Hello,

We rent camera drones to film crews and need about 500 a year of a new one: a small guarded four-rotor drone on 5-inch propellers, flown by live video, that can film close to actors and through doorways.

It carries cameras of up to 1.5 kg on a 1/4-20 screw. They reach up to 50 mm behind that screw, with their weight about 50 mm above the base. Between flights the crew must be able to tilt the camera from 25 degrees down to 45 up, in steps finer than 10 degrees. Rotor buzz must not reach the picture.

It must fly on the packs we own: 22.2 V, 2.2 Ah, 350 g, 48 x 106 x 35 mm, with an XT60 plug. We want six minutes of hover without a camera. With the full camera it needs thrust of 1.3 times its weight for five seconds, to pull out of a descent. Ready to fly without the camera, it should weigh no more than 1.5 kg and lie in a case of 380 x 320 x 180 mm inside.

It works outdoors in dry, dusty weather. It must take a landing at five times its weight on any two feet, and a brush with a door frame at walking pace without the blades touching anything. The pilot's camera is the usual 19 mm type and should tilt up by 25 degrees. Control boards sit on the standard 30.5 mm hole pattern and the video transmitter on 20 mm, so that we can swap them.

We aim at 700 euros to build, without pack and cameras. Our maker is a small machine shop. It has no extraction for carbon dust, and its moulder fills no wall thinner than 1 mm.

Regards

# The design

**What four 5-inch rotors must lift**

I rate the craft at 1,130 g with its pack. The drawn pieces, with a tall camera mount, add up nearer 1,280 g, so I size with that. With the camera it is 2.78 kg, or 6.8 N a rotor in hover.

A 127 mm disc has 0.0127 m² of area. Lifting 6.8 N takes 102 W of ideal power, about 170 W at the shaft if the blade is 60% efficient. With the losses in motors and controller, the pack gives about 40 A. I estimate 12.3 N a rotor at 26,000 rpm, still to be tested.

**Fitting the rotors into the case**

A square layout is the obvious one. The boards need a core about 55 mm wide between the left and right rotors, which puts the motors 192 mm apart across. The same spacing lengthwise, with 72.5 mm of ring and boss at each end, makes 337 mm, and the case has 320. So I close the rotors up lengthwise to 135 mm, which leaves 8 mm between the blade circles. The outline is 337 x 280 mm.

**A guard made of flat sheet**

Moulded ducts would add some thrust, but a mould of this size is hard to pay for at 500 a year. I use two routed plates, 40 mm apart on sixteen aluminium standoffs, with the blades between them. Carbon laminate would be several times stiffer, but the shop cannot cut it. Phenolic laminate is cheap and routs cleanly. The motor plate is 4 mm thick, the guard plate 3 mm.

The nearest standoffs are 67 mm from the motor's axis. At 6 mm diameter they would leave 0.5 mm to the blade tips, so I waist them to 4.3 mm at blade height, which leaves 1.35 mm.

Four spokes carry each motor, the outer two 5 mm wide. A quarter of full thrust on a 48 mm cantilever gives 3.1 x 48 / 13.3 = 11 MPa. Two core walls, 200 mm long and tabbed into both plates, turn the middle into a box.

**Rotors that push**

With the propellers above the plate, thrust would pull each rotor off its bearings and hang it on the end screw. I put them underneath. Thrust then presses the propeller on the bell, the bell on the shaft's collar and the collar on the bearing next to it. The guard plate fences the blade tips from below. The 40 mm between the plates still lets an actor's fingers in, so a band of sheet must close it round the rims. It has to run outside the outer standoffs, whose place isn't settled, and to come off with the guard plate. The openings above and below are still bare, and a hand fits through them, so a label on the mount plate, ahead of the camera, warns to keep clear until the blades stop. It holds back no hand, so this hazard stays open.

At full thrust the ideal power is 247 W, so about 410 W at the shaft, or 0.15 N m at 26,000 rpm. The motor is rated at 0.17 N m and gives 0.35 N m for short bursts. At 1,400 rpm/V the rated torque takes 25 A. The bearings are shielded against dust.

I buy stators, magnets and bearings. The lathe makes the bases and bells in 7075 aluminium, the flux rings in mild steel and the shafts in titanium.

**The camera on top, on gel**

Under the belly, a camera would need legs longer than itself. On top, feet of 8.5 mm are enough.

A separate mount plate stands on four gel bushes rated for 0.4 to 1 kg each. I strap the pack to this plate too: camera, mount and pack make about 2.07 kg, or 0.52 kg a bush with the tray level. Each bush has a washer wider than the plate's hole, so torn gel cannot release the load. A landing at five times the weight would put 2.6 kg on each bush, so four rubber stops stand beside them, 8 mm high in the 12 mm gap, and take over after 4 mm.

The tilt pivot stands 65 mm above the plate. At 50 degrees up, the camera's rear corner drops 22 mm below the pivot, and the pack's top lies 28 mm below it. That leaves about 6 mm, with the camera's screw 10 mm ahead of the pivot. A pivot 5 mm lower would use nearly all of it.

**Fine steps from coarse holes**

A motorised gimbal costs money and mass for a setting made on the ground. A plain row of M3 holes fails as well: at 19 mm radius, 10 degree steps lie 3.3 mm apart, and the holes are 3.2 mm wide. So the moving plates have holes every 15 degrees and the fixed plates three nuts 25 degrees apart. One pair lines up every 5 degrees, from 30 down to 50 up. The tray's cross bars land on the fixed plates at both ends.

**Boards and cables in the core**

Long screws on the 30.5 mm pattern carry the flight controller, the speed controller and a heat spreader. This stack and the motors, whose shafts end 35.5 mm below the motor plate, both fit the 40 mm gap. The video unit sits ahead on its 20 mm pattern, and the pilot's camera between two cheeks in the nose.

Three leads a motor run along one spoke under tape and enter through windows in the core wall. These are open toward the motor plate, so the wall goes on after soldering. The supply leads run forward from an XT60 socket in the tail.

**What 500 a year pays for**

Plates are routed and metal is mostly turned. Only propellers and feet are moulded: 2,000 propellers from two small moulds, and 4,000 feet from one. The moulder's limit keeps the blades at about 1 mm or more and the feet's lips at 1.1 mm. Trailing edges of 0.4 mm and lips of 0.85 mm wouldn't fill.

**Assembly and service**

Motors go on the motor plate first, then sockets, video unit and boards. The leads are soldered while both sides are open. Standoffs, camera cheeks, core walls and propellers follow, and the guard plate closes the frame over the tabs. The camera mount is built apart, with its stops and label stuck on, and pushed over its posts.

The boards stay seated when the guard plate comes off. But the propellers are wider than its openings, so changing one means removing twenty screws. I accept that for a closed fence.

**Check against the brief**

- Case: met, 337 x 280 x 150 mm with the tray level, against 380 x 320 x 180.
- Mass of 1.5 kg: met, about 1.28 kg by the higher count.
- Six minutes of hover: to be tested. On paper, 80% of 48.8 Wh at the rated 380 W lasts 6.2 minutes, which leaves little in hand. The laden 40 A scaled down by mass would give only about 280 W, so the rating looks cautious.
- Thrust: about 1.8 times the weight with a balanced camera. At 50 degrees up, even with the camera fully forward, the centre of mass sits about 16 mm aft. The rear rotors then carry 62% of the weight and have 1.45 times what they need. With the screw left 10 mm ahead of the pivot that falls to about 1.3, so the crew must slide the camera forward for steep tilts. This rests on the thrust estimate; to be tested.
- Camera screw: met, the tray's 6.6 mm slot takes the 6.35 mm thread.
- Camera tilt: met, 30 down to 50 up in 5 degree steps. At 50 degrees up the longest camera clears the pack only with its screw at least 3 mm ahead of the pivot.
- Pilot's camera: met, 30 degrees against 25, with 19 mm between the cheeks.
- Packs and board patterns: met, drawn with the 48 x 106 x 35 mm pack, its XT60 plug and holes at 30.5 and 20 mm.
- Rotor buzz: to be tested. Cameras under about 1 kg load the bushes below their rating, as the full one does the front pair at 50 degrees up, so the choice of gel has to be worked out again.
- Hard landing: the feet see 2.9 MPa and the mount plate about 65 MPa. The sheet's grade must be chosen for that, and the stress in the rims above two loaded feet worked out. The gel alone would go well past its rating for that instant, so the rubber stops take over from it. The plate's middle still bows about 10 mm, enough for its screw heads to touch the motor plate, so it must be stiffened or get a stop near its middle; to be tested then, as is whether the stops stay clear in flight.
- Filming close to actors: missed. Fingers reach the blades between the plates until the band closes the gap; its path and its fixing have to be worked out. The openings above and below need grilles, whose cost in thrust isn't known yet.
- Door frame: missed. The 1.35 mm tip gap is the weak spot. Stopping 2.78 kg from 1.4 m/s takes 2.7 J, or about 2 kN over that distance, which the thin rims can't be trusted to hold. A rim pushed in that far breaks blades near actors, so the outer standoffs must move outward; how far has to be worked out, and the case has room.
- Dust: the bearings are shielded, the boards open; to be tested.
- Cost: not costed; the parts must be priced against the 700 euros before release. Flat phenolic plates, small moulds and a hand-set tilt serve it.

Other weak spots are mine. With the full camera the pack lasts only about 2.6 minutes (1.76 Ah at 40 A). Full throttle takes about 85 A through a 60 A plug, so the firmware cuts back after 10 s. The feet's lips and the blades' trailing edges lie close to the moulder's limit, so their filling must be proved. Such blunt blades cost thrust and hover time, which the estimates above don't count. Phenolic sheet is flexible: the loaded mount plate sags about 2 mm. The thick blade edges add about a sixth to the pull on the roots, which at 2.5 mm would reach about 42 MPa at full throttle. I make the roots 3.1 mm thick, which leaves about 30 MPa. A broken blade could hit someone, so their fatigue life needs a test.

The model that follows has neither the band, the grilles, the outer standoffs' new place nor the mount plate's stiffening or middle stop yet. All four hold up its release.

design.py (build123d, millimetres) builds the pieces and their assembly, and ends with product, the parts list, where each made piece names the folder of its shop programs. Its other words: bodies: what moves as one, the first standing still; joins: how the copies of a body hold; joints: a tree, each at 0 in the pose drawn; after: joints that move first; holds_by: the pair that keeps a setting, or hand, or load; lifted: off the floor for this move; flexible: thin and springy; stops: copies that meet at the end of a range; cables: drawn only; order: each copy with the way it comes from, and how far; show: about six seconds of the product at work; comes_out: pulls right out; yearly: how many are made in a year; spec: the ratings, loads, sizes and flows of such a product; drives: what moves each axis; tools: tool points with their payload; balances: it walks, flies, swims or balances; tolerances: datums, sizes and fits that matter, by piece. Part 1 of 2:

FILE: design.py
"""Guarded 5-inch pusher quadcopter for FPV filming. It lies on its back: +z is the belly, +y the nose, and the rotors blow toward +z."""

from functools import cache
from math import acos, atan2, cos, degrees, radians, sin, tan

from build123d import *


LAMINATE = "phenolic laminate"

# Holes and threads
M2_CLEAR, M25_CLEAR, M3_CLEAR = 2.2, 2.7, 3.2
M3_SINK = 6.8  # countersink for ISO 10642 M3
M3_CORE, M3_DEPTH, M3_DRILLED = 2.5, 7, 8.5  # blind M3 holes
M2_WASHER_T, M3_WASHER_T, M3_WASHER_D = 0.3, 0.5, 7
DRILL_POINT = 140

# Frame: two plates on standoffs
MOTOR_X, MOTOR_Y = 96, 67.5
GAP = 40
MOTOR_PLATE_T, GUARD_T = 4, 3
OPENING_R, RING_R, RIM_R = 63, 69.5, 71.5
HALF_LENGTH, NOSE_BLEND, SIDE_BLEND = 110, 50, 85
POST_R, CORNER_POST_R, WAIST_X, CORE_POST_Y = 67, 68, 97, 84
BOSS_R, CORNER_BOSS_R, BOSS_BLEND = 5.5, 6, 5
SIDE_BAND, SIDE_RING_R, SIDE_CORNER_R, WINDOW_R = 5.5, 70.5, 3, 2.5
DECK_HALF, INNER_RING_R, INNER_CORNER_R = 33, 68.5, 7.5
LOBE_AT, LOBE_R = (39, -28), 10  # closes the tail end of the guard plate's inner windows
PAD_R, PAD_BORE, MOTOR_BOLT_R = 15, 8, 9.5
OUTER_SPOKES, OUTER_SPOKE_W, SPOKE_BLEND = (22.5, 67.5), 5, 6
LEAD_SPOKE, LEAD_SPOKE_W, GUSSET_R = 213, 6.5, 20.5
EYE_X, EYE_Y, EYE_R, EYE_SPOKE_W = 45, 62, 5.8, (3, 7)  # accessory eyes, M3 on 90 x 124
TAIL_ROOT, TAIL_TIP, TAIL_Y = 18, 9.5, -118.5
HORN_Y, NOSE_NOTCH = 126.5, (30, 22)  # half widths at the mouth and the floor of the camera's notch
STANDOFF_D, STANDOFF_WAIST, STANDOFF_LAND, STANDOFF_FLARE = 6, 4.3, 3, 11
FOOT_D, FOOT_TOP_D, FOOT_H, FOOT_BORE, FOOT_FLOOR = 10.5, 8, 8.5, 5.6, 2.25
FOOT_SLEEVE_D, FOOT_SLEEVE_H = 4.5, 2  # the screw clamps through this sleeve, and only nips the foot's floor

# Honeycomb deck: cell outlines about their row
ROW, CELL_R = 23.3, 1.5
HEX_W, HEX_TIP, HEX_SHOULDER, HEX_X, TAIL_HEX_X = 5.6, 11.6, 5, 6.8, 14.2
SIDE_CELL = [(8, 0), (16, -10), (19.8, -6.5), (19.8, 6.5), (16, 10)]
SHORT_CELL = [(15.3, -0.5), (21.5, -5), (21.5, 13), (15.3, 6.5)]
HALF_CELL = [(15.3, -6), (21.5, -12.5), (21.5, 12.5), (15.3, 6)]
ARCH_CELL = [(-HEX_W, -3.2), (HEX_W, -3.2), (HEX_W, 4.5), (0, 11), (-HEX_W, 4.5)]
NOSE_CELL = [(12.8, -13.5), (18.7, -8.3), (12.8, -3)]
STACK, VIDEO_PATTERN, SMALL_PATTERN = 30.5, 25.5, 20  # the three standard stack patterns

# Core walls and camera cheeks, tabbed into both plates
WALL_X, WALL_T, WALL_HALF = 26.5, 2, 100
WALL_TABS = [k * 2 * ROW for k in range(-2, 3)]
TAB_L, TAB_H, TAB_PLAY, TAB_RELIEF, SLOT_RELIEF = 5.5, 2.9, 0.15, 1.3, 0.85
WALL_WINDOW, WALL_WINDOW_YS, WALL_WINDOW_Z = (24, 11), (21, 49, 77), 10.5
LEAD_NOTCH = 13  # opens two windows to the motor plate, so that the wall goes on over the soldered leads
SERVICE_WINDOW = (20, 11)  # for the USB plug, and half of one at each end for the key to the camera's screws
CHEEK_T, CHEEK_TABS, CHEEK_BACK, CHEEK_FRONT, CHEEK_NOSE, CHEEK_SLOPE = 1.5, (92.5, 104), 85.5, 110.5, 118, 7

# Pilot camera, 19 mm micro size
CAMERA_W, CAMERA_Y, CAMERA_BACK, CAMERA_FRONT, LENS_D, LENS_REACH = 19, 102, 8, 6, 14, 19
CAMERA_SLOT_R, CAMERA_TILT, CAMERA_THREAD_DEPTH = 5.5, 30, 5

# Motor 2806.5, 12 teeth and 14 magnets
BASE_D, BASE_T, BASE_ARM, BASE_HUB_R, BASE_BLEND = 27, 4, 7, 7.5, 3.5
TUBE_D, TUBE_TOP, TUBE_BORE, STATOR_SEAT_D, BEARING_SEAT_D = 9.98, 14.5, 7, 12, 7.99
BEARING_BORE, BEARING_D, BEARING_W, BEARING_RACE, LOWER_BEARING_Z = 5, 8, 2.5, 6.1, 2.5  # MR85ZZ
SHIELD_D, SHIELD_RECESS = 7.3, 0.15
# The end screw clamps its washer on the shaft alone; behind it an O-ring, squeezed by a fifth, takes up the end play and preloads the bearings with about 12 N
SHIM_D, SHIM_T, O_RING_CORD, O_RING_ROOM = 7, 0.2, 1, 0.8
STATOR_D, STATOR_BORE, STATOR_H, STATOR_Z, TEETH = 28, 10, 6.5, 7, 12
YOKE_R, TOOTH_W, SHOE_T, SLOT_OPENING, COIL_END = 7, 1.8, 1, 1.6, 2
MAGNETS, MAGNET_W, MAGNET_H, MAGNET_Z, AIR_GAP = 14, 4.5, 7, 6.8, 0.3
COMB_H, COMB_D, MAGNET_PLAY = 1.2, 30.5, 0.06  # teeth on the bell's spigot space the magnets
BELL_D, RING_BORE, RING_Z, RING_TOP = 33, 30.6, 5.5, 16  # the flux ring's wall carries the magnets' flux below the steel's knee
SPIGOT_D, SPIGOT_BORE, BELL_CEILING, BELL_RIM, BELL_CROWN, SEAT_Z, SEAT_D = 30.64, 28.8, 16.8, 18.3, 20, 20.5, 12
BELL_WINDOWS, BELL_WINDOW_IN, BELL_WINDOW_OUT, BELL_WEB, BELL_SLOT_W, BELL_WINDOW_R = 6, 7.3, 14.3, 3.8, 1.8, 1.3
SHAFT_D, JOURNAL_D, PRESS_D, COLLAR_D, THREAD_Z, SHAFT_TOP = 5, 4.99, 5.03, 6, 25.5, 35.5
SHAFT_HOLE_D, SHAFT_HOLE_DEPTH = 2, 7
EDGE = 0.3  # lead-in chamfers

# Propeller, 5 x 4.3 inch; each row: radius, width seen along the shaft, leading edge ahead of the radius, blade angle, thickness
HUB_D, HUB_H, HUB_BORE, HUB_POCKET, BLADES = 13, 7, 5.06, (3.8, 5.2, 4.5), 3
GATE_D, GATE_DEPTH = 5.6, 1.3  # the mouth of the moulded bore, where the gate is drilled away
BLADE = [(4, 6.5, 3.2, 33, 3.2), (9, 8.4, 4, 33, 3), (15, 11.6, 5.2, 30, 2.5), (22, 13, 5.8, 28, 2), (31, 12.8, 5.8, 26, 1.5), (41, 11.4, 5.3, 23, 1.25),
         (50, 9.4, 4.4, 19.5, 1.2), (57, 7.4, 3.4, 17, 1.15), (61, 5.6, 2.5, 16, 1.15), (62.8, 3.6, 1.5, 15.5, 1.15), (63.5, 1.6, 0.5, 15.5, 1.15)]
BLADE_Z, BLADE_CAMBER, TRAILING_EDGE, HUB_DRAFT, BORE_DRAFT = 3.3, 0.04, 1.05, 0.05, 0.06
AEROFOIL = {0: 0, 0.03: 0.55, 0.12: 0.88, 0.3: 1, 0.5: 0.97, 0.75: 0.8, 0.92: 0.45, 1: 0}
NOSE_BLADE_ANGLE, TAIL_BLADE_ANGLE = 65, 49

# Electronics
BOARD_T, GROMMET_HOLE, GROMMET_D, GROMMET_SHORT = 1.6, 4, 6, 2  # the grommets as the stack's screws squeeze them
STACK_SPACER_L, STACK_SPACER_AF, STACK_POST_D, STACK_POST_L, STACK_SCREW_L = 8, 5.5, 6, 15, 40
ESC_W, ESC_L, ESC_TAB_W, ESC_TAB_END, BOARD_CORNER = 47, 50, 22, -33, 2
PHASE_PAD_X, PHASE_PAD_YS = 21.5, (2.9, 8.7, 21.3)
SUPPLY_PAD_X, SUPPLY_PAD_Y, CAPACITOR_PAD_Y = 7, -29, -31
SUPPLY_HOLE, PHASE_HOLE, LEG_HOLE = 3.6, 1.6, 1  # plated holes for the leads
FC_W, PLUG_AXIS = 41, 1.5  # JST SH and USB-C plugs above their board
SPREADER_W, SPREADER_T, SPREADER_HOLE = 39, 1.52, 3.4
THERMAL_PAD_T, THERMAL_PAD_NOTCH, THERMAL_PAD_CORNER = 1.25, 11.5, 1  # squeezed to 1 mm on the transistors
CAPACITOR_D, CAPACITOR_L, CAPACITOR_Y, CAPACITOR_DROP, LEG_PITCH, LEG_D = 12.5, 20, -38, 7.5, 5, 0.8
TIE_W, TIE_T, TIE_HEAD, TIE_Y = 2.5, 1, (4.5, 4.5, 3.5), -45
VIDEO_SIZE, VIDEO_Y = (29, 30, 13), 2 * ROW
RECEIVER_SIZE, RECEIVER_Y = (20, 12, 4), -60
XT60_Y, XT60_W, XT60_T, XT60_PITCH, XT60_SCREWS, XT60_FLANGE, XT60_DEPTH = -112, 15.6, 8.2, 7.2, 21, (27, 9.5, 3.5), 8  # XT60E1-M
XT60_CORNER = (3.5, 2.5)  # the flange's cut corners
XT60_WALL, XT60_PIN_D, XT60_SPRING, XT60_CUP_TOP, XT60_GRIP = 0.9, 3.5, 0.06, 10, 12
XT60_CUP_D, XT60_CUP_Z, SHRINK_T, SHRINK_L = 5, 5.5, 0.45, 6.5
SMA_X, SMA_Y, SMA_HOLE, SMA_THREAD = 15, -102, 6.5, 6.35  # SMA bulkhead, 1/4-36
SMA_BARREL, SMA_NUT_H, SMA_BACK, SMA_GRIP = 11.5, 2, 8, 4.5
ANTENNA_LEAN, ANTENNA_STEM, ANTENNA_HEAD = (-0.65, -0.2, -1), 20, (15, 12)
STUB_D, STUB_L = 8, 38  # the receiver's antenna
LEAD_D, SUPPLY_D, SUPPLY_BEND, SLEEVE_FROM, SLEEVE_TO, SLEEVE_T = 1.8, 4, 12, 25, 56, 0.3
COAX_X = -21  # the video antenna's cable passes between the stack's posts and the core wall, under the motor leads

# Payload mount on four gel bushes
# Each bush grips the mount plate from both sides on a post; its washer is wider than the plate's hole, so the load stays on if the gel tears
NOSE_BUSH, TAIL_BUSH, BUSH_BOSS_R, MOUNT_BOSS_R = (40, 117), (33, -104), 8, 8.5
BUSH_D, BUSH_NECK, BUSH_H, REBOUND_H, BUSH_POST_D, BUSH_WASHER_D, BUSH_WASHER_T = 13, 9, 12, 4, 5, 12, 1  # as the post's screws squeeze it
MOUNT_T, MOUNT_OPENING_R, MOUNT_HORN_X, MOUNT_WAIST_X, MOUNT_NOTCH = 4, 65, 51, 87, (24.5, -92)
MOUNT_WINDOWS = [(-44, 18, 30), (6, 20, 30), (42, 26, 34)]  # middle, length, width; the second lets a driver reach the camera's screw
# The pivot stands so high that a camera which reaches 50 behind its screw clears the pack at full tilt; at PAYLOAD_Y it balances the pack
TILT_Y, PAYLOAD_Y, TILT_RANGE, PIVOT_H, TILT_T = 0, 10, (-30, 50), 65, 3
TILT_PLAY = 0.25  # between each fan and its upright, which springs out to it when the screws are tightened
INDEX_R, INDEX_NUTS, INDEX_HOLES, FAN_R, APEX_R = 19, (-25, 0, 25), range(-75, 46, 15), 23.5, 6  # 15 against 25 degrees gives steps of 5
CLINCH_SHANK, CLINCH_HOLE, UPRIGHT_HEEL, UPRIGHT_WINDOW_AT = 4.2, 4.1, -8, (36, -42)
BAR, BASE_BAR_L, BAR_HOLE_INSET, BAR_END = 7.938, 54, 13, 5.5  # 5/16 inch square bar; the side plates end BAR_END past a bar's middle
BASE_BAR_YS, TRAY_BAR_YS = (22, 62), (-17, 52)  # ahead of the pivot
TRAY_H, TRAY_W, TRAY_BACK, TRAY_FRONT, TRAY_T = 9, 68, 26, 61, 3
TRAY_SLOT_W, TRAY_SLOT_YS = 6.6, (-5, 40)  # for 1/4-20 camera screws; the camera slides along it to trim the craft for its lens and tilt
CAMERA_PAD, CAMERA_PAD_X = (26, 82, 1), 18  # two strips keep the camera from turning
BATTERY_SIZE, BATTERY_Y, BATTERY_EDGE, BATTERY_PAD, PAD_CORNER = (48, 106, 35), -39, 3, (44, 80, 2), 4
STRAP_W, STRAP_T, STRAP_YS, STRAP_SLOT = 20, 1, (-22, -66), (2.6, 22)
LANDING_STOPS, LANDING_STOP_D, LANDING_STOP_H = ((29, -91), (32, 107)), 8, 8  # beside the bushes; they take over from the gel in a hard landing
WARNING_LABEL, WARNING_Y = (50, 25, 0.2), 90

# Levels above the floor
Z_TRAY = CAMERA_PAD[2]
Z_PIVOT = Z_TRAY + TRAY_T + TRAY_H
Z_MOUNT = Z_PIVOT + PIVOT_H
Z_BATTERY = Z_MOUNT - BATTERY_PAD[2] - BATTERY_SIZE[2]
Z_PLATE = Z_MOUNT + MOUNT_T + BUSH_H
Z_PAD = Z_PLATE + MOTOR_PLATE_T
Z_GUARD = Z_PAD + GAP
Z_TOP = Z_GUARD + GUARD_T
Z_SPREADER = Z_GUARD - STACK_SPACER_L - SPREADER_T
Z_ESC = Z_SPREADER - GROMMET_SHORT - BOARD_T
Z_FC = Z_PAD + STACK_POST_L + GROMMET_SHORT + BOARD_T
Z_FC_PLUG = Z_FC - BOARD_T - PLUG_AXIS
Z_CAPACITOR = Z_ESC - CAPACITOR_DROP
Z_CAMERA = Z_PAD + GAP / 2
GROMMET_LONG = (Z_ESC - Z_FC) / 2

ON_FLOOR = (Align.CENTER, Align.CENTER, Align.MIN)
HANGING = (Align.CENTER, Align.CENTER, Align.MAX)
SIDES = (-1, 1)
MOTOR = (MOTOR_X, MOTOR_Y)


def polar(r, angle, centre=(0, 0)):
    return centre[0] + r * cos(radians(angle)), centre[1] + r * sin(radians(angle))


def turned(point, angle):
    return polar(point[1], angle + 90, polar(point[0], angle))


def four_places(*points):
    return [(sx * x, sy * y) for x, y in points for sx in SIDES for sy in SIDES]


def square(side, y=0):
    return [(u, y + v) for u, v in four_places((side / 2, side / 2))]


def two_ways(sketch):
    return sketch.faces() + sketch.mirror(Plane.YZ).faces()


def four_ways(sketch):
    return two_ways(sketch) + two_ways(sketch.mirror(Plane.XZ))


def corners(sketch, where=lambda v: True):
    """The vertices at which the outline of a sketch in the making has a kink."""
    ends = [(e.position_at(u), e.tangent_at(u)) for e in sketch.edges() for u in (0, 1)]
    ways = lambda v: [way for at, way in ends if (at - Vector(v)).length < 1e-4]
    return [v for v in sketch.vertices() if where(v) and ways(v)[0].cross(ways(v)[-1]).length > 0.02]


def away(v, point):
    return (Vector(v) - Vector(point)).length


def rounded_polygon(points, radius):
    with BuildSketch() as shape:
        with BuildLine():
            Polyline(points, close=True)
        make_face()
        fillet(shape.vertices(), radius)
    return shape.sketch


def section(points):
    """Half the section of a turned piece, from (radius, height) points."""
    with BuildSketch(Plane.XZ) as half:
        with BuildLine():
            Polyline(points, close=True)
        make_face()
    return half.sketch


def blind_hole(thread, core, depth, drilled):
    """A tapped hole that runs down from z = 0 and ends in the drill's point."""
    point = core / 2 / tan(radians(DRILL_POINT / 2))
    with BuildPart() as hole:
        revolve(section([(0, 0), (thread / 2, 0), (thread / 2, -depth), (core / 2, -depth), (core / 2, -drilled), (0, -drilled - point)]))
    return hole.part


# ---------------------------------------------------------------- frame plates

FOOT_POSTS = four_places(polar(POST_R, 0, MOTOR), polar(POST_R, 90, MOTOR))
CORNER_POSTS = four_places(polar(CORNER_POST_R, 45, MOTOR))
WAIST_POSTS = [(s * WAIST_X, 0) for s in SIDES]
FLUSH_POSTS = CORNER_POSTS + WAIST_POSTS + [(0, s * CORE_POST_Y) for s in SIDES]
POSTS = FOOT_POSTS + FLUSH_POSTS
BUSHES = [(s * x, y) for s in SIDES for x, y in (TAIL_BUSH, NOSE_BUSH)]
MOTOR_BOLTS = four_places(*(polar(MOTOR_BOLT_R, LEAD_SPOKE + 45 + 90 * k, MOTOR) for k in range(4)))
ROW_HOLES = [p for s in SIDES for side in (VIDEO_PATTERN, SMALL_PATTERN) for p in square(side, s * 2 * ROW)]
CHEEK_X = (CAMERA_W + CHEEK_T) / 2
WALL_SLOTS = [(s * WALL_X, y) for s in SIDES for y in WALL_TABS]
CHEEK_SLOTS = [(s * CHEEK_X, y) for s in SIDES for y in CHEEK_TABS]
SMA_HOLES = [(s * SMA_X, SMA_Y) for s in SIDES]
XT60_HOLES = [(s * XT60_SCREWS / 2, XT60_Y) for s in SIDES]
XT60_PINS = [(s * XT60_PITCH / 2, XT60_Y) for s in SIDES]


@cache
def bosses():
    with BuildSketch() as pads:
        with Locations(FOOT_POSTS + WAIST_POSTS):
            Circle(BOSS_R)
        with Locations(CORNER_POSTS):
            Circle(CORNER_BOSS_R)
    return pads.sketch


@cache
def rings():
    """Four rings and the deck between them, blended into one outline."""
    with BuildSketch() as quarter:
        with Locations(MOTOR):
            Circle(RING_R)
    with BuildSketch() as body:
        add(four_ways(quarter.sketch))
        Rectangle(2 * MOTOR_X, 2 * HALF_LENGTH)
        fillet(corners(body, lambda v: abs(v.Y) > MOTOR_Y), NOSE_BLEND)
        fillet(corners(body), SIDE_BLEND)
    return body.sketch


@cache
def guard_outline():
    with BuildSketch() as rim:
        with Locations(MOTOR):
            Circle(RIM_R)
            Rectangle(2 * RIM_R, 2 * RIM_R, align=Align.MIN, mode=Mode.INTERSECT)
    with BuildSketch() as body:
        add(rings())
        add(four_ways(rim.sketch))
        add(bosses())
        fillet(corners(body), BOSS_BLEND)
    return body.sketch


@cache
def guard_opening():
    with BuildSketch() as opening:
        with Locations(MOTOR):
            Circle(OPENING_R)
        add(bosses(), mode=Mode.SUBTRACT)
        fillet(corners(opening), BOSS_BLEND)
    return opening.sketch


@cache
def spoked_opening():
    """The four windows that the spokes and the motor's pad leave in a ring."""
    along = (Vector(EYE_X, EYE_Y) - Vector(MOTOR)) * 1.25
    beside = Vector(-along.Y, along.X).normalized()
    root, tip = (beside * w / 2 for w in EYE_SPOKE_W)
    with BuildSketch() as opening:
        add(guard_opening())
        with Locations(MOTOR):
            Circle(PAD_R, mode=Mode.SUBTRACT)
            for angle, width in [(a, OUTER_SPOKE_W) for a in OUTER_SPOKES] + [(LEAD_SPOKE, LEAD_SPOKE_W)]:
                Rectangle(RING_R, width, rotation=angle, align=(Align.MIN, Align.CENTER), mode=Mode.SUBTRACT)
            Polygon(-root, along - tip, along + tip, root, align=None, mode=Mode.SUBTRACT)
            Polygon((0, 0), along.normalized() * GUSSET_R, polar(GUSSET_R, LEAD_SPOKE), align=None, mode=Mode.SUBTRACT)
        with Locations((EYE_X, EYE_Y)):
            Circle(EYE_R, mode=Mode.SUBTRACT)
        fillet(corners(opening, lambda v: away(v, MOTOR) < PAD_R + 1), WINDOW_R)
        fillet(corners(opening, lambda v: away(v, MOTOR) < OPENING_R / 2), CELL_R)
        fillet(corners(opening, lambda v: away(v, (EYE_X, EYE_Y)) < 3 * EYE_R), WINDOW_R)
        fillet(corners(opening), SPOKE_BLEND)
    return opening.sketch


@cache
def side_window():
    blend_x = MOTOR_X + ((RING_R + SIDE_BLEND) ** 2 - MOTOR_Y ** 2) ** 0.5
    with BuildSketch() as window:
        with Locations((MOTOR_X, 0)):
            Rectangle(OPENING_R, MOTOR_Y, align=(Align.MIN, Align.CENTER))
        with Locations(MOTOR, (MOTOR_X, -MOTOR_Y)):
            Circle(SIDE_RING_R, mode=Mode.SUBTRACT)
        with Locations((blend_x, 0)):
            Circle(SIDE_BLEND + SIDE_BAND, mode=Mode.SUBTRACT)
        fillet(corners(window), SIDE_CORNER_R)
    return window.sketch


@cache
def inner_window(lobed=False, ring_r=INNER_RING_R):
    with BuildSketch() as window:
        with Locations((DECK_HALF, 0)):
            Rectangle(MOTOR_X - DECK_HALF, 2 * MOTOR_Y, align=(Align.MIN, Align.CENTER))
        with Locations(MOTOR, (MOTOR_X, -MOTOR_Y)):
            Circle(ring_r, mode=Mode.SUBTRACT)
        if lobed:
            with Locations(LOBE_AT):
                Circle(LOBE_R, mode=Mode.SUBTRACT)
            with Locations((0, LOBE_AT[1])):
                Rectangle(MOTOR_X, MOTOR_Y, align=(Align.MIN, Align.MAX), mode=Mode.SUBTRACT)
            fillet(corners(window, lambda v: v.Y < -1), CELL_R)
        fillet(corners(window, lambda v: abs(v.Y) > 1), INNER_CORNER_R)
        fillet(corners(window), SIDE_CORNER_R)
    return window.sketch


def long_hexagon(half_width, shoulder, tip):
    return rounded_polygon([(0, -tip), (half_width, -shoulder), (half_width, shoulder), (0, tip), (-half_width, shoulder), (-half_width, -shoulder)], CELL_R)


@cache
def honeycomb(end_cells):
    hexagon = long_hexagon(HEX_W, HEX_SHOULDER, HEX_TIP)
    with BuildSketch() as cells:
        with Locations([(0, k * ROW) for k in (-2, 0, 2)] + four_places((HEX_X, ROW), (HEX_X, 3 * ROW))):
            add(hexagon)
        for outline, row in ((SIDE_CELL, 0), (SIDE_CELL, 2), (SHORT_CELL, 1), (HALF_CELL, 3), (ARCH_CELL, 4)):
            add(four_ways(Pos(0, row * ROW) * rounded_polygon(outline, CELL_R)))
        if end_cells:
            add(two_ways(Pos(0, 4 * ROW) * rounded_polygon(NOSE_CELL, CELL_R)))
            add(two_ways(Pos(TAIL_HEX_X, 1 - 4 * ROW) * hexagon))
    return cells.sketch


@cache
def tab_slot(thickness):
    """A slot for a tab, with a cross relief at each end for the tab's square corners."""
    width, length = thickness + 2 * TAB_PLAY, TAB_L + 2 * TAB_PLAY
    with BuildSketch() as slot:
        Rectangle(width, length)
        with GridLocations(0, length - 2 * SLOT_RELIEF, 1, 2):
            SlotCenterToCenter(width, 2 * SLOT_RELIEF)
    return slot.sketch


def tab_slots():
    with BuildSketch() as slots:
        with Locations(WALL_SLOTS):
            add(tab_slot(WALL_T))
        with Locations(CHEEK_SLOTS):
            add(tab_slot(CHEEK_T))
    return slots.sketch


def xt60_outline(grow=0):
    """The XT60 section, keyed by two cut corners."""
    w, t, key = XT60_W / 2 + grow, XT60_T / 2 + grow, 2.2
    return rounded_polygon([(w, -t), (w, t), (key - w, t), (-w, t - key), (-w, key - t), (key - w, -t)], 1.3 + grow)


def make_guard_plate():
    with BuildPart() as plate:
        with BuildSketch():
            add(guard_outline())
            add(four_ways(guard_opening()) + two_ways(side_window()) + two_ways(inner_window(lobed=True)), mode=Mode.SUBTRACT)
            add([honeycomb(end_cells=True), tab_slots()], mode=Mode.SUBTRACT)
        extrude(amount=GUARD_T)
        with Locations((0, 0, GUARD_T)):
            with Locations(FOOT_POSTS + square(SMALL_PATTERN)):
                Hole(M3_CLEAR / 2)
            with Locations(ROW_HOLES):
                Hole(M2_CLEAR / 2)
            with Locations(FLUSH_POSTS + square(STACK)):
                CounterSinkHole(M3_CLEAR / 2, M3_SINK / 2, counter_sink_angle=90)
    return plate.part


MOTOR_PLATE_HOLES = {M2_CLEAR: ROW_HOLES, M25_CLEAR: XT60_HOLES, M3_CLEAR: POSTS + BUSHES + MOTOR_BOLTS + square(STACK) + four_places((EYE_X, EYE_Y)),
                     SMA_HOLE: SMA_HOLES, PAD_BORE: four_places(MOTOR)}


def nose_horn():
    """The corner between a front ring and the camera's notch, which carries a gel bush."""
    with BuildSketch() as horn:
        Polygon((NOSE_NOTCH[1], HALF_LENGTH), (MOTOR_X, HALF_LENGTH), (MOTOR_X, HORN_Y), (NOSE_NOTCH[0], HORN_Y), align=None)
    return horn.sketch


def make_motor_plate():
    with BuildPart() as plate:
        with BuildSketch() as face:
            add(guard_outline())
            Polygon((-TAIL_ROOT, -HALF_LENGTH), (-TAIL_TIP, TAIL_Y), (TAIL_TIP, TAIL_Y), (TAIL_ROOT, -HALF_LENGTH), (0, 0), align=None)
            with Locations(BUSHES[::2]):
                Circle(BUSH_BOSS_R)
            add(two_ways(nose_horn()))
            fillet(corners(face), WINDOW_R)
            add(four_ways(spoked_opening()) + two_ways(side_window()) + two_ways(inner_window()), mode=Mode.SUBTRACT)
            add([honeycomb(end_cells=False), tab_slots()], mode=Mode.SUBTRACT)
            with Locations((0, XT60_Y)):
                add(xt60_outline(TAB_PLAY), mode=Mode.SUBTRACT)
        extrude(amount=MOTOR_PLATE_T)
        for d, places in MOTOR_PLATE_HOLES.items():
            with Locations(places):
                Hole(d / 2)
    return plate.part


def tabbed(points, tabs):
    """An upright plate between the frame plates, with a tab at each place on both edges and a cutter relief beside it."""
    with BuildSketch() as face:
        add(rounded_polygon(points, 1))
        with Locations([(u, 0) for u in tabs]):
            Rectangle(TAB_L, GAP + 2 * TAB_H)
            with GridLocations(TAB_L + 2 * TAB_RELIEF, GAP, 2, 2):
                Circle(TAB_RELIEF, mode=Mode.SUBTRACT)
    return face.sketch


def make_core_wall():
    service = [(0, Z_FC_PLUG - Z_CAMERA)] + [(s * WALL_HALF, 0) for s in SIDES]
    with BuildPart() as wall:
        with BuildSketch():
            add(tabbed([(-WALL_HALF, -GAP / 2), (WALL_HALF, -GAP / 2), (WALL_HALF, GAP / 2), (-WALL_HALF, GAP / 2)], WALL_TABS))
            for (length, height), places in ((WALL_WINDOW, four_places(*((y, WALL_WINDOW_Z) for y in WALL_WINDOW_YS))), (SERVICE_WINDOW, service)):
                with Locations(places):
                    add(long_hexagon(height / 2, (length - height) / 2 + 1, length / 2), rotation=90, mode=Mode.SUBTRACT)
            with Locations([(s * WALL_WINDOW_YS[0], -GAP / 2) for s in SIDES]):
                Rectangle(LEAD_NOTCH, GAP - 2 * WALL_WINDOW_Z, mode=Mode.SUBTRACT)
        extrude(amount=WALL_T)
    return wall.part


def make_camera_cheek():
    """The camera's pivot is its origin; the ends of the arc slot are the stops of the tilt."""
    edge = [(CHEEK_BACK, GAP / 2), (CHEEK_FRONT, GAP / 2), (CHEEK_NOSE, GAP / 2 - CHEEK_SLOPE)]
    outline = [(y - CAMERA_Y, -z) for y, z in edge] + [(y - CAMERA_Y, z) for y, z in reversed(edge)]
    with BuildPart() as cheek:
        with BuildSketch():
            add(tabbed(outline, [y - CAMERA_Y for y in CHEEK_TABS]))
            SlotArc(Edge.make_circle(CAMERA_SLOT_R, start_angle=180 - CAMERA_TILT, end_angle=180), M2_CLEAR, mode=Mode.SUBTRACT)
        extrude(amount=CHEEK_T)
        Hole(M2_CLEAR / 2)
    return cheek.part


def standoff_profile():
    r = STANDOFF_D / 2
    end = [(r - EDGE, 0), (r, EDGE), (r, STANDOFF_LAND), (STANDOFF_WAIST / 2, STANDOFF_FLARE)]
    return end + [(x, GAP - z) for x, z in reversed(end)]


def make_standoff():
    with BuildPart() as standoff:
        revolve(section([(0, 0), *standoff_profile(), (0, GAP)]))
        with Locations(Pos(0, 0, GAP), Rot(180, 0, 0)):
            add(blind_hole(3, M3_CORE, M3_DEPTH, M3_DRILLED), mode=Mode.SUBTRACT)
    return standoff.part


def make_foot():
    with BuildPart() as foot:
        revolve(section([(FOOT_SLEEVE_D / 2, 0), (FOOT_D / 2, 0), (FOOT_TOP_D / 2, FOOT_H), (FOOT_BORE / 2 + 0.1, FOOT_H), (FOOT_BORE / 2, FOOT_FLOOR), (FOOT_SLEEVE_D / 2, FOOT_FLOOR)]))
    return foot.part


# ---------------------------------------------------------------- motor and propeller

BELL_SPIGOT_Z = MAGNET_Z + MAGNET_H
COMB_Z = BELL_SPIGOT_Z - COMB_H
SHAFT_Z = LOWER_BEARING_Z - SHIM_T - O_RING_ROOM
LOWER_SHOULDER, UPPER_SHOULDER = LOWER_BEARING_Z + BEARING_W, TUBE_TOP - BEARING_W


def base_cross():
    with BuildSketch() as cross:
        Circle(BASE_HUB_R)
        for angle in (0, 90):
            Rectangle(2 * BASE_D, BASE_ARM, rotation=angle)
        fillet(corners(cross, lambda v: away(v, (0, 0)) < BASE_D / 2), BASE_BLEND)
    return cross.sketch


def make_motor_base():
    bore, tube, c = BEARING_SEAT_D / 2, TUBE_D / 2, EDGE
    with BuildPart() as base:
        revolve(section([(bore + c, 0), (BASE_D / 2, 0), (BASE_D / 2, BASE_T), (STATOR_SEAT_D / 2, BASE_T), (STATOR_SEAT_D / 2, STATOR_Z), (tube, STATOR_Z),
                         (tube, TUBE_TOP - c), (tube - c, TUBE_TOP), (bore + c, TUBE_TOP), (bore, TUBE_TOP - c), (bore, UPPER_SHOULDER), (TUBE_BORE / 2, UPPER_SHOULDER),
                         (TUBE_BORE / 2, LOWER_SHOULDER), (bore, LOWER_SHOULDER), (bore, c)]))
        extrude(base_cross(), TUBE_TOP, mode=Mode.INTERSECT)
        with PolarLocations(MOTOR_BOLT_R, 4):
            Hole(3 / 2)
    return base.part


def bell_windows():
    """One of six wide windows, and the slim slot in the double spoke beside it."""
    half = 180 / BELL_WINDOWS
    with BuildSketch() as window:
        with Locations(Rot(0, 0, 180)):
            Circle(BELL_WINDOW_OUT)
            Circle(BELL_WINDOW_IN, mode=Mode.SUBTRACT)
        Polygon((0, 0), polar(BELL_D, -half), polar(BELL_D, half), align=None, mode=Mode.INTERSECT)
        for s in SIDES:
            Rectangle(BELL_D, BELL_WEB, rotation=s * half, mode=Mode.SUBTRACT)
        fillet(corners(window), BELL_WINDOW_R)
        with Locations(polar((BELL_WINDOW_IN + BELL_WINDOW_OUT) / 2, half)):
            SlotOverall(BELL_WINDOW_OUT - BELL_WINDOW_IN, BELL_SLOT_W, rotation=half)
    return window.sketch


def bell_crown():
    """The bell's outside, from the propeller's seat to the rim."""
    r = BELL_D / 2
    return [(SEAT_D / 2, SEAT_Z), (SEAT_D / 2 + SEAT_Z - BELL_CROWN, BELL_CROWN), (r - 2 * EDGE, BELL_RIM), (r, BELL_RIM - 2 * EDGE)]


def bell_spigot():
    """From the tips of the teeth, which lead the flux ring on, to the shoulder that stops it."""
    comb, spigot = COMB_D / 2, SPIGOT_D / 2
    return [(comb - EDGE, COMB_Z), (comb, COMB_Z + EDGE), (comb, BELL_SPIGOT_Z), (spigot, BELL_SPIGOT_Z + EDGE), (spigot, RING_TOP), (BELL_D / 2, RING_TOP)]


def magnet_pocket():
    with BuildSketch() as pocket:
        with Locations((SPIGOT_BORE / 2 + EDGE, 0)):
            RectangleRounded(MAGNET_W, MAGNET_W + MAGNET_PLAY, 1.7)
    return pocket.sketch


def make_motor_bell():
    bore, c = SHAFT_D / 2, EDGE
    with BuildPart() as bell:
        revolve(section([(bore, SEAT_Z), *bell_crown(), *reversed(bell_spigot()), (SPIGOT_BORE / 2, COMB_Z), (SPIGOT_BORE / 2, BELL_CEILING), (bore + c, BELL_CEILING), (bore, BELL_CEILING + c)]))
        with BuildSketch():
            with PolarLocations(0, BELL_WINDOWS):
                add(bell_windows())
        extrude(amount=SEAT_Z, mode=Mode.SUBTRACT)
        with BuildSketch():
            with PolarLocations(0, MAGNETS):
                add(magnet_pocket())
        extrude(amount=BELL_SPIGOT_Z, mode=Mode.SUBTRACT)
    return bell.part


def make_flux_ring():
    bore = RING_BORE / 2
    with BuildPart() as ring:
        revolve(section([(bore, RING_Z), (BELL_D / 2, RING_Z), (BELL_D / 2, RING_TOP), (bore + EDGE, RING_TOP), (bore, RING_TOP - EDGE)]))
    return ring.part


def make_motor_shaft():
    journal, press, stud, c = JOURNAL_D / 2, PRESS_D / 2, SHAFT_D / 2, EDGE
    with BuildPart() as shaft:
        revolve(section([(0, SHAFT_Z), (journal - c, SHAFT_Z), (journal, SHAFT_Z + c), (journal, TUBE_TOP), (COLLAR_D / 2, TUBE_TOP), (COLLAR_D / 2, BELL_CEILING),
                         (press, BELL_CEILING), (press, SEAT_Z - 2 * c), (stud, SEAT_Z - c), (stud, SHAFT_TOP - 2 * c), (stud - 2 * c, SHAFT_TOP), (0, SHAFT_TOP)]))
        with Locations(Location((0, 0, SHAFT_Z), (180, 0, 0))):
            add(blind_hole(3, M3_CORE, M3_DEPTH, M3_DRILLED), mode=Mode.SUBTRACT)
        with Locations((0, 0, SHAFT_TOP)):
            Hole(SHAFT_HOLE_D / 2, SHAFT_HOLE_DEPTH)
    return shaft.part


def make_tube(bore, outside, height):
    with BuildPart() as tube:
        Cylinder(outside / 2, height, align=ON_FLOOR)
        Hole(bore / 2)
    return tube.part


def make_bearing_ring(seat_d, play):
    race, w = BEARING_RACE / 2 + play, BEARING_W
    face = [(SHIELD_D / 2, 0), (SHIELD_D / 2, SHIELD_RECESS), (race, SHIELD_RECESS)] if seat_d > SHIELD_D else [(race, 0)]
    half = [(seat_d / 2, 0), *face, (race, 0.3 * w)]
    with BuildPart() as ring:
        revolve(section([*half, (race - 0.25, 0.5 * w), *((r, w - z) for r, z in reversed(half))]))
    return ring.part


def make_o_ring():
    with BuildPart() as ring:
        Torus((SHAFT_D + O_RING_CORD) / 2, O_RING_CORD / 2)
    return ring.part


def make_stator_core():
    with BuildPart() as core:
        with BuildSketch(Plane.XY.offset(STATOR_Z)):
            Circle(STATOR_D / 2)
            Circle(STATOR_D / 2 - SHOE_T, mode=Mode.SUBTRACT)
            with PolarLocations(STATOR_D / 2, TEETH, start_angle=180 / TEETH):
                Rectangle(4 * SHOE_T, SLOT_OPENING, mode=Mode.SUBTRACT)
            with PolarLocations((STATOR_D - SHOE_T) / 4, TEETH):
                Rectangle((STATOR_D - SHOE_T) / 2, TOOTH_W)
            Circle(YOKE_R)
            Circle(STATOR_BORE / 2, mode=Mode.SUBTRACT)
        extrude(amount=STATOR_H)
    return core.part


def make_winding():
    """A coil on each tooth, and the crossovers that link them under the yoke."""
    inner, outer, middle = YOKE_R + 0.2, STATOR_D / 2 - SHOE_T - 0.4, STATOR_Z + STATOR_H / 2
    with BuildPart() as coil:
        for r, end in ((inner, 0.7 * COIL_END), (outer, COIL_END)):
            with BuildSketch(Plane.YZ.offset(r)):
                with Locations((0, middle)):
                    RectangleRounded(1.7 * r * tan(radians(180 / TEETH)), STATOR_H + 2 * end, 0.7 * end)
        loft(ruled=True)
        with Locations((0, 0, middle)):
            Box(STATOR_D, TOOTH_W, STATOR_H, mode=Mode.SUBTRACT)
    with BuildPart() as winding:
        with PolarLocations(0, TEETH):
            add(coil.part)
        with Locations((0, 0, STATOR_Z - 1)):
            add(make_tube(2 * inner - 1.4, 2 * inner + 1, 0.8))
    return winding.part


def make_magnet():
    inner, outer = STATOR_D / 2 + AIR_GAP, RING_BORE / 2 - 0.02
    with BuildPart() as magnet:
        with BuildSketch(Plane.XY.offset(MAGNET_Z)):
            Circle(outer)
            Circle(inner, mode=Mode.SUBTRACT)
            Rectangle(BELL_D, MAGNET_W, align=(Align.MIN, Align.CENTER), mode=Mode.INTERSECT)
        extrude(amount=MAGNET_H)
    return magnet.part


def camber_point(row, s, hand):
    """A point on a blade's mean line; s runs from 0 at the leading edge to 1 at the trailing edge."""
    r, width, lead, angle, _ = row
    return Vector(r, hand * (lead - s * width), BLADE_Z + width * ((s - 0.5) * tan(radians(angle)) - BLADE_CAMBER * (4 * s * (1 - s) - 0.5)))


def blade_section(row, hand):
    """One curve runs from the blunt trailing edge round the nose and back."""
    edge = TRAILING_EDGE * (1 + (tan(radians(row[3])) + 4 * BLADE_CAMBER) ** 2) ** 0.5  # as seen along the shaft
    stations = sorted({(way * s ** 0.5, s, way * (row[4] * f + edge * s * (1 - f)) / 2) for s, f in AEROFOIL.items() for way in SIDES})
    points = [camber_point(row, s, hand) + Vector(0, 0, half) for _, s, half in stations]
    return Face(Wire([Edge.make_spline(points, parameters=[u for u, _, _ in stations]), Edge.make_line(points[-1], points[0])]))


def hub_pockets():
    """Three pockets that core out the hub."""
    inner, outer, depth = HUB_POCKET
    wall = section([(inner, 0), (outer, 0), (outer - 0.1, depth), (inner + 0.1, depth)])
    with BuildPart() as pockets:
        for k in range(BLADES):
            revolve(wall.rotate(Axis.Z, 360 * k / BLADES + 15), revolution_arc=360 / BLADES - 30)
    return pockets.part


def hub_bore():
    """Its draft leads the shaft in to the narrow end, which centres the propeller."""
    with BuildPart() as bore:
        Cone(HUB_BORE / 2 + BORE_DRAFT, HUB_BORE / 2, HUB_H - GATE_DEPTH + 0.1, align=ON_FLOOR)
    return bore.part


@cache
def make_propeller(hand, bored=True):
    """hand is 1 for a rotor that turns right-handed about +z, and -1 for its mirror image."""
    r = HUB_D / 2
    with BuildPart() as blade:
        loft([blade_section(row, hand) for row in BLADE])
    with BuildPart() as propeller:
        revolve(section([(0, 0), (r - HUB_DRAFT, 0), (r, BLADE_Z), (r - HUB_DRAFT, HUB_H), (0, HUB_H)]).rotate(Axis.Z, 60))
        with PolarLocations(0, BLADES):
            add(blade.part)
        add(hub_pockets(), mode=Mode.SUBTRACT)
        if bored:
            add(hub_bore(), mode=Mode.SUBTRACT)
            with Locations((0, 0, HUB_H)):
                Hole(GATE_D / 2, GATE_DEPTH)
    return propeller.part


def make_hexagon(across, height, bore=0):
    with BuildPart() as hexagon:
        with BuildSketch():
            RegularPolygon(across / 2, 6, major_radius=False)
        extrude(amount=height)
        if bore:
            Hole(bore / 2)
    return hexagon.part


def make_propeller_nut():
    """DIN 6926 M5."""
    with BuildPart() as nut:
        revolve(section([(0, 0), (5.5, 0), (5.5, 0.8), (3.8, 1.8), (3.8, 5.8), (3.2, 6.4), (0, 6.4)]))
        add(make_hexagon(8, 4.4))
        Hole(SHAFT_D / 2)
    return nut.part


def make_lead_sleeve():
    """Tape wound round a spoke and the three leads on it."""
    height = MOTOR_PLATE_T + LEAD_D + 0.2
    with BuildPart() as sleeve:
        with BuildSketch(Plane.YZ.offset(SLEEVE_FROM)):
            with Locations((0, height / 2)):
                RectangleRounded(LEAD_SPOKE_W + 2 * SLEEVE_T, height + 2 * SLEEVE_T, SLEEVE_T)
                Rectangle(LEAD_SPOKE_W, height, mode=Mode.SUBTRACT)
        extrude(amount=SLEEVE_TO - SLEEVE_FROM)
    return sleeve.part


# ---------------------------------------------------------------- electronics

@cache
def esc_outline():
    with BuildSketch() as face:
        Rectangle(ESC_W, ESC_L)
        Rectangle(ESC_TAB_W, -ESC_TAB_END, align=(Align.CENTER, Align.MAX))
        fillet(corners(face, lambda v: abs(v.X) > ESC_TAB_W), BOARD_CORNER)
        fillet(corners(face), 1)
    return face.sketch


def make_speed_controller():
    with BuildPart() as board:
        extrude(esc_outline(), BOARD_T)
        for d, places in ((GROMMET_HOLE, square(STACK)), (PHASE_HOLE, four_places(*((PHASE_PAD_X, y) for y in PHASE_PAD_YS))),
                          (SUPPLY_HOLE, [(s * SUPPLY_PAD_X, SUPPLY_PAD_Y) for s in SIDES]), (LEG_HOLE, [(s * LEG_PITCH / 2, CAPACITOR_PAD_Y) for s in SIDES])):
            with Locations(places):
                Hole(d / 2)
    return board.part


def fc_outline():
    with BuildSketch() as face:
        RectangleRounded(FC_W, FC_W, BOARD_CORNER)
    return face.sketch


def make_flight_controller():
    with BuildPart() as board:
        extrude(fc_outline(), BOARD_T)
        with Locations(square(STACK)):
            Hole(GROMMET_HOLE / 2)
    return board.part


def make_heat_spreader():
    with BuildPart() as spreader:
        with BuildSketch():
            RectangleRounded(SPREADER_W, SPREADER_W, BOARD_CORNER)
        extrude(amount=SPREADER_T)
        with Locations(square(STACK)):
            Hole(SPREADER_HOLE / 2)
    return spreader.part


def make_thermal_pad():
    with BuildPart() as pad:
        with BuildSketch() as face:
            for angle in (0, 90):
                Rectangle(SPREADER_W, 2 * THERMAL_PAD_NOTCH, rotation=angle)
            fillet(face.vertices(), THERMAL_PAD_CORNER)
        extrude(amount=THERMAL_PAD_T)
    return pad.part


def make_grommet():
    """The board lies on z = 0 to BOARD_T, the short flange above it."""
    r, neck, top = GROMMET_D / 2, GROMMET_HOLE / 2, BOARD_T + GROMMET_SHORT
    with BuildPart() as grommet:
        revolve(section([(1.5, -GROMMET_LONG), (r, -GROMMET_LONG), (r, 0), (neck, 0), (neck, BOARD_T), (r - 0.4, BOARD_T), (r - 0.8, top), (1.5, top)]))
    return grommet.part


def make_capacitor():
    """The can lies along -y; its legs are bent up through the speed controller."""
    reach, rise = CAPACITOR_PAD_Y - CAPACITOR_Y, Z_ESC + BOARD_T + 0.6 - Z_CAPACITOR
    with BuildPart() as capacitor:
        with BuildSketch(Plane.XZ):
            Circle(CAPACITOR_D / 2)
        extrude(amount=CAPACITOR_L)
        fillet(capacitor.edges().filter_by(GeomType.CIRCLE), 0.8)
        for s in SIDES:
            x = s * LEG_PITCH / 2
            with BuildLine() as leg:
                FilletPolyline((x, -1, 0), (x, reach, 0), (x, reach, rise), radius=1)
            with BuildSketch(Plane((x, -1, 0), z_dir=(0, 1, 0))):
                Circle(LEG_D / 2)
            sweep(path=leg.line)
    return capacitor.part


def tied_bundle(drop, grow):
    """A taut band's way over the capacitor and under the two supply leads."""
    top, side, lead = CAPACITOR_D / 2 + grow, SUPPLY_D / 2 + grow, Vector(SUPPLY_PAD_X, -drop)
    flank = degrees(acos((top - side) / lead.length) - atan2(drop, SUPPLY_PAD_X))
    with BuildSketch() as bundle:
        with BuildLine():
            over = CenterArc((0, 0), top, flank, 90 - flank)
            under = CenterArc(lead, side, -90, 90 + flank)
            Line(under @ 1, over @ 0)
            Line((0, -drop - side), under @ 0)
            mirror(about=Plane.YZ)
        make_face()
    return bundle.sketch


def make_capacitor_tie():
    """Drawn shut round the capacitor, whose axis is its origin, and the two supply leads."""
    drop = SUPPLY_BEND - CAPACITOR_DROP
    with BuildPart() as tie:
        with BuildSketch(Plane.XZ):
            add(tied_bundle(drop, TIE_T))
            add(tied_bundle(drop, 0), mode=Mode.SUBTRACT)
        extrude(amount=TIE_W / 2, both=True)
        with Locations((0, 0, -drop - SUPPLY_D / 2)):
            Box(*TIE_HEAD, align=HANGING)
    return tie.part


def make_video_unit():
    w, length, h = VIDEO_SIZE
    with BuildPart() as unit:
        with BuildSketch():
            RectangleRounded(w, length, 3)
        extrude(amount=h)
        with Locations((0, 0, h)):
            with GridLocations(3, 0, 5, 1):
                Box(1.2, length, 1.6, mode=Mode.SUBTRACT)
        with Locations([(0, s * length / 2, h / 2) for s in SIDES]):
            Box(w - 8, 2, 3, mode=Mode.SUBTRACT)
        with Locations(square(SMALL_PATTERN)):
            Hole(M2_CLEAR / 2)
    return unit.part


def make_block(size, radius):
    with BuildPart() as block:
        Box(*size, align=ON_FLOOR)
        fillet(block.edges(), radius)
    return block.part


def make_receiver_antenna():
    """Its plug's mouth is the origin."""
    with BuildPart() as antenna:
        Cylinder(STUB_D / 2, STUB_L, align=HANGING)
        fillet(antenna.edges().sort_by(Axis.Z)[0], 3)
        Hole(SMA_THREAD / 2, SMA_GRIP)
    return antenna.part


def make_pilot_camera():
    """It looks along +y; the pivot is its origin."""
    with BuildPart() as camera:
        with Locations((0, (CAMERA_FRONT - CAMERA_BACK) / 2, 0)):
            Box(CAMERA_W, CAMERA_FRONT + CAMERA_BACK, CAMERA_W)
        fillet(camera.edges().filter_by(Axis.Y), 2)
        for d, start, end in ((LENS_D - 2, CAMERA_FRONT, LENS_REACH - 5), (LENS_D, LENS_REACH - 5, LENS_REACH)):
            with BuildSketch(Plane.XZ.offset(-start)):
                Circle(d / 2)
            extrude(amount=start - end)
        chamfer(camera.edges().sort_by(Axis.Y)[-1], 0.6)
        with Locations((0, LENS_REACH, 0)):
            Cylinder(LENS_D / 2 - 2, 1.2, rotation=(90, 0, 0), mode=Mode.SUBTRACT)
        with Locations([(s * CAMERA_W / 2, y, 0) for s in SIDES for y in (0, -CAMERA_SLOT_R)]):
            Cylinder(1, 2 * CAMERA_THREAD_DEPTH, rotation=(0, 90, 0), mode=Mode.SUBTRACT)
    return camera.part


def make_battery_socket():
    """Its flange lies on z = 0, inside the frame; the shroud reaches out through the plate."""
    w, t, h = XT60_FLANGE
    side = [(w / 2 - XT60_CORNER[0], -t / 2), (w / 2, XT60_CORNER[1] - t / 2), (w / 2, t / 2 - XT60_CORNER[1]), (w / 2 - XT60_CORNER[0], t / 2)]
    with BuildPart() as socket:
        extrude(rounded_polygon(side + [(-x, -y) for x, y in side], 1), h, dir=(0, 0, 1))
        extrude(xt60_outline(), XT60_DEPTH, dir=(0, 0, -1))
        extrude(xt60_outline(-XT60_WALL), XT60_DEPTH, dir=(0, 0, -1), mode=Mode.SUBTRACT)
        with GridLocations(XT60_PITCH, 0, 2, 1):
            Cylinder(3.1, XT60_CUP_Z, align=ON_FLOOR)
            Hole(XT60_PIN_D / 2)
        with GridLocations(XT60_SCREWS, 0, 2, 1):
            Hole(2.5 / 2)
    return socket.part


def make_socket_pin():
    cup, r, neck, tip = XT60_CUP_Z, XT60_CUP_D / 2, XT60_PIN_D / 2, 1 - XT60_DEPTH
    with BuildPart() as pin:
        revolve(section([(0, tip), (neck - 0.5, tip), (neck, tip + 0.5), (neck, cup), (r, cup), (r, XT60_CUP_TOP), (2.1, XT60_CUP_TOP), (2.1, cup + 1), (0, cup + 1)]))
    return pin.part


def make_battery_plug():
    with BuildPart() as plug:
        extrude(xt60_outline(-XT60_WALL - TAB_PLAY), XT60_DEPTH, dir=(0, 0, -1))
        extrude(Pos(0, 0, -XT60_DEPTH) * xt60_outline(), XT60_GRIP, dir=(0, 0, -1))
        with GridLocations(XT60_PITCH, 0, 2, 1):
            Hole((XT60_PIN_D - XT60_SPRING) / 2, XT60_DEPTH)
    return plug.part


def make_antenna_socket():
    with BuildPart() as socket:
        add(make_hexagon(8, 2))
        Cylinder(2, SMA_BACK, align=ON_FLOOR)
        Cylinder(SMA_THREAD / 2, SMA_BARREL, align=HANGING)
    return socket.part


def make_video_antenna():
    """Its plug's mouth is the origin; the stem is bent outward."""
    lean = Plane((0, 0, -11), z_dir=ANTENNA_LEAN)
    with BuildPart() as head:
        Cylinder(ANTENNA_HEAD[0] / 2, ANTENNA_HEAD[1], align=ON_FLOOR)
        fillet(head.edges().filter_by(GeomType.CIRCLE), 2.5)
    with BuildPart() as antenna:
        with Locations((0, 0, -8)):
            add(make_hexagon(8, 8))
        Cylinder(2.5, 12, align=HANGING)
        with Locations(lean):
            Cylinder(2, ANTENNA_STEM + 1, align=ON_FLOOR)
        with Locations(lean.offset(ANTENNA_STEM)):
            add(head.part)
        Hole(SMA_THREAD / 2, SMA_GRIP)
    return antenna.part


# ---------------------------------------------------------------- payload mount and battery

UPRIGHT_X = BASE_BAR_L / 2 + TILT_T  # the outer faces of the side plates
FAN_X = UPRIGHT_X + TILT_PLAY + TILT_T
TRAY_BAR_L = 2 * (FAN_X - TILT_T)
BUSH_POST_L = BUSH_H + MOUNT_T + REBOUND_H
BASE_BAR_SCREWS = [(s * (BASE_BAR_L / 2 - BAR_HOLE_INSET), TILT_Y + y) for s in SIDES for y in BASE_BAR_YS]

TRAY_SCREWS = [(s * (TRAY_BAR_L / 2 - BAR_HOLE_INSET), y) for s in SIDES for y in TRAY_BAR_YS]
TRAY_MIDDLE = (TRAY_FRONT - TRAY_BACK) / 2
UPRIGHT_NUTS = [(0, 0)] + [polar(INDEX_R, a - 90) for a in INDEX_NUTS]
UPRIGHT_SCREWS = [(y, BAR / 2 - PIVOT_H) for y in BASE_BAR_YS]
FAN_HOLES = [polar(INDEX_R, a - 90) for a in INDEX_HOLES]
FAN_SCREWS = [(y, TRAY_H - BAR / 2) for y in TRAY_BAR_YS]


def make_mount_plate():
    with BuildPart() as plate:
        with BuildSketch() as face:
            Rectangle(2 * MOUNT_HORN_X, 4 * MOTOR_Y)
            Rectangle(2 * MOUNT_WAIST_X, 2 * MOTOR_Y)
            add(rings() + two_ways(nose_horn()), mode=Mode.INTERSECT)
            with Locations(BUSHES[::2]):
                Circle(MOUNT_BOSS_R)
            with Locations(four_places(MOTOR)):
                Circle(MOUNT_OPENING_R, mode=Mode.SUBTRACT)
            with Locations((0, MOUNT_NOTCH[1])):
                Rectangle(2 * MOUNT_NOTCH[0], MOTOR_Y, align=(Align.CENTER, Align.MAX), mode=Mode.SUBTRACT)
            fillet(corners(face), 2)
            add(two_ways(inner_window(ring_r=SIDE_RING_R)), mode=Mode.SUBTRACT)
            for y, length, width in MOUNT_WINDOWS:
                with Locations((0, y)):
                    RectangleRounded(width, length, 5, mode=Mode.SUBTRACT)
            with Locations([(s * (BATTERY_SIZE[0] + STRAP_SLOT[0]) / 2, y) for s in SIDES for y in STRAP_YS]):
                SlotCenterToCenter(STRAP_SLOT[1], STRAP_SLOT[0], rotation=90, mode=Mode.SUBTRACT)
        extrude(amount=MOUNT_T)
        for d, places in ((BUSH_NECK, BUSHES), (M3_CLEAR, BASE_BAR_SCREWS)):
            with Locations(places):
                Hole(d / 2)
    return plate.part


def make_gel_bush():
    """The half that carries the load; its neck lies in the mount plate, from z = 0."""
    r, bore, neck, top = BUSH_D / 2, BUSH_POST_D / 2, BUSH_NECK / 2, MOUNT_T + BUSH_H
    with BuildPart() as bush:
        revolve(section([(bore, 0), (neck, 0), (neck, MOUNT_T), (r, MOUNT_T), (r, MOUNT_T + 1.5), (r - 0.8, top - BUSH_H / 2), (r, top - 1.5), (r, top), (bore, top)]))
    return bush.part


def make_cross_bar(length):
    """Tapped M3 in both ends for the side plates, and twice across for a flat plate."""
    with BuildPart() as bar:
        Box(length, BAR, BAR)
        with GridLocations(length - 2 * BAR_HOLE_INSET, 0, 2, 1):
            Hole(3 / 2)
        with Locations([Location((s * length / 2, 0, 0), (0, s * 90, 0)) for s in SIDES]):
            add(blind_hole(3, M3_CORE, M3_DEPTH, M3_DRILLED), mode=Mode.SUBTRACT)
    return bar.part


def make_tilt_upright():
    """The fixed side plate, about the pivot; the tray's bars land on its two flanks at the ends of the range."""
    under, (down, up), toe = TRAY_H - BAR, TILT_RANGE, BASE_BAR_YS[1] + BAR_END
    length, height = WALL_WINDOW
    with BuildPart() as upright:
        with BuildSketch() as face:
            Polygon((UPRIGHT_HEEL, -PIVOT_H), (toe, -PIVOT_H), (toe, BAR - PIVOT_H), turned((TRAY_BAR_YS[1] + BAR_END, under), down), turned((1, under), down),
                    turned((-1, under), up), turned((TRAY_BAR_YS[0] - BAR_END, under), up), align=None)
            with Locations(Rot(0, 0, -90)):
                Circle(APEX_R)
            fillet(corners(face), CELL_R)
            with Locations(UPRIGHT_WINDOW_AT):
                add(long_hexagon(height / 2, (length - height) / 2 + 1, length / 2), rotation=90, mode=Mode.SUBTRACT)
        extrude(amount=TILT_T)
        for d, places in ((CLINCH_HOLE, UPRIGHT_NUTS), (M3_CLEAR, UPRIGHT_SCREWS)):
            with Locations(places):
                Hole(d / 2)
    return upright.part


def make_tilt_fan():
    """The side plate that turns with the tray, with its fan of index holes and an arm to the front bar."""
    tip = TRAY_BAR_YS[1] + BAR_END
    with BuildPart() as fan:
        with BuildSketch() as face:
            with Locations(Rot(0, 0, 90)):
                Circle(FAN_R)
            with Locations((0, TRAY_H)):
                Rectangle(2 * FAN_R, FAN_R, align=(Align.CENTER, Align.MIN), mode=Mode.SUBTRACT)
            Polygon((0, TRAY_H), (0, -INDEX_R), (tip, 0), (tip, TRAY_H), align=None)
            fillet(corners(face), WINDOW_R)
        extrude(amount=TILT_T)
        with Locations(FAN_HOLES + FAN_SCREWS + [(0, 0)]):
            Hole(M3_CLEAR / 2)
    return fan.part


def make_camera_tray():
    back, front = TRAY_SLOT_YS
    with BuildPart() as tray:
        with BuildSketch():
            with Locations((0, TRAY_MIDDLE)):
                RectangleRounded(TRAY_W, TRAY_FRONT + TRAY_BACK, 6)
            with Locations((0, (back + front) / 2)):
                SlotCenterToCenter(front - back, TRAY_SLOT_W, rotation=90, mode=Mode.SUBTRACT)
        extrude(amount=TRAY_T)
        with Locations([(x, y, TRAY_T) for x, y in TRAY_SCREWS]):
            CounterSinkHole(M3_CLEAR / 2, M3_SINK / 2, counter_sink_angle=90)
    return tray.part


def make_pad(size):
    with BuildPart() as pad:
        with BuildSketch():
            RectangleRounded(*size[:2], PAD_CORNER)
        extrude(amount=size[2])
    return pad.part


def make_battery_pad():
    return make_pad(BATTERY_PAD)


def make_camera_pad():
    return make_pad(CAMERA_PAD)


def make_landing_stop():
    with BuildPart() as stop:
        Cylinder(LANDING_STOP_D / 2, LANDING_STOP_H, align=ON_FLOOR)
    return stop.part


def strap_loop(grow):
    height = Z_MOUNT + MOUNT_T - Z_BATTERY
    with BuildSketch(Plane.XZ) as loop:
        with Locations((0, height / 2)):
            Rectangle(BATTERY_SIZE[0] + 2 * grow, height + 2 * grow)
        fillet(loop.vertices().group_by(Axis.Y)[0], BATTERY_EDGE + grow)
        if grow:
            fillet(loop.vertices().group_by(Axis.Y)[-1], grow)
    return loop.sketch


def make_battery_strap():
    """A loop round the pack and the mount plate."""
    with BuildPart() as strap:
        extrude(strap_loop(STRAP_T), STRAP_W / 2, both=True)
        extrude(strap_loop(0), STRAP_W / 2, both=True, mode=Mode.SUBTRACT)
    return strap.part


# ---------------------------------------------------------------- standard screws and nuts

SCREW_HEADS = {("ISO4762", 2): ([(1.9, 0), (1.9, 1.8), (1.7, 2)], 1.5, 1), ("ISO4762", 3): ([(2.75, 0), (2.75, 2.7), (2.5, 3)], 2.5, 1.6),
               ("ISO7380", 2.5): ([(2.35, 0), (2.35, 0.2), (1.9, 0.85), (1.05, 1.4)], 1.5, 0.9), ("ISO7380", 3): ([(2.85, 0), (2.85, 0.25), (2.3, 1), (1.3, 1.65)], 2, 1),
               ("ISO10642", 3): ([(3.36, 0)], 2, 1.2)}  # outline, key, depth of the socket
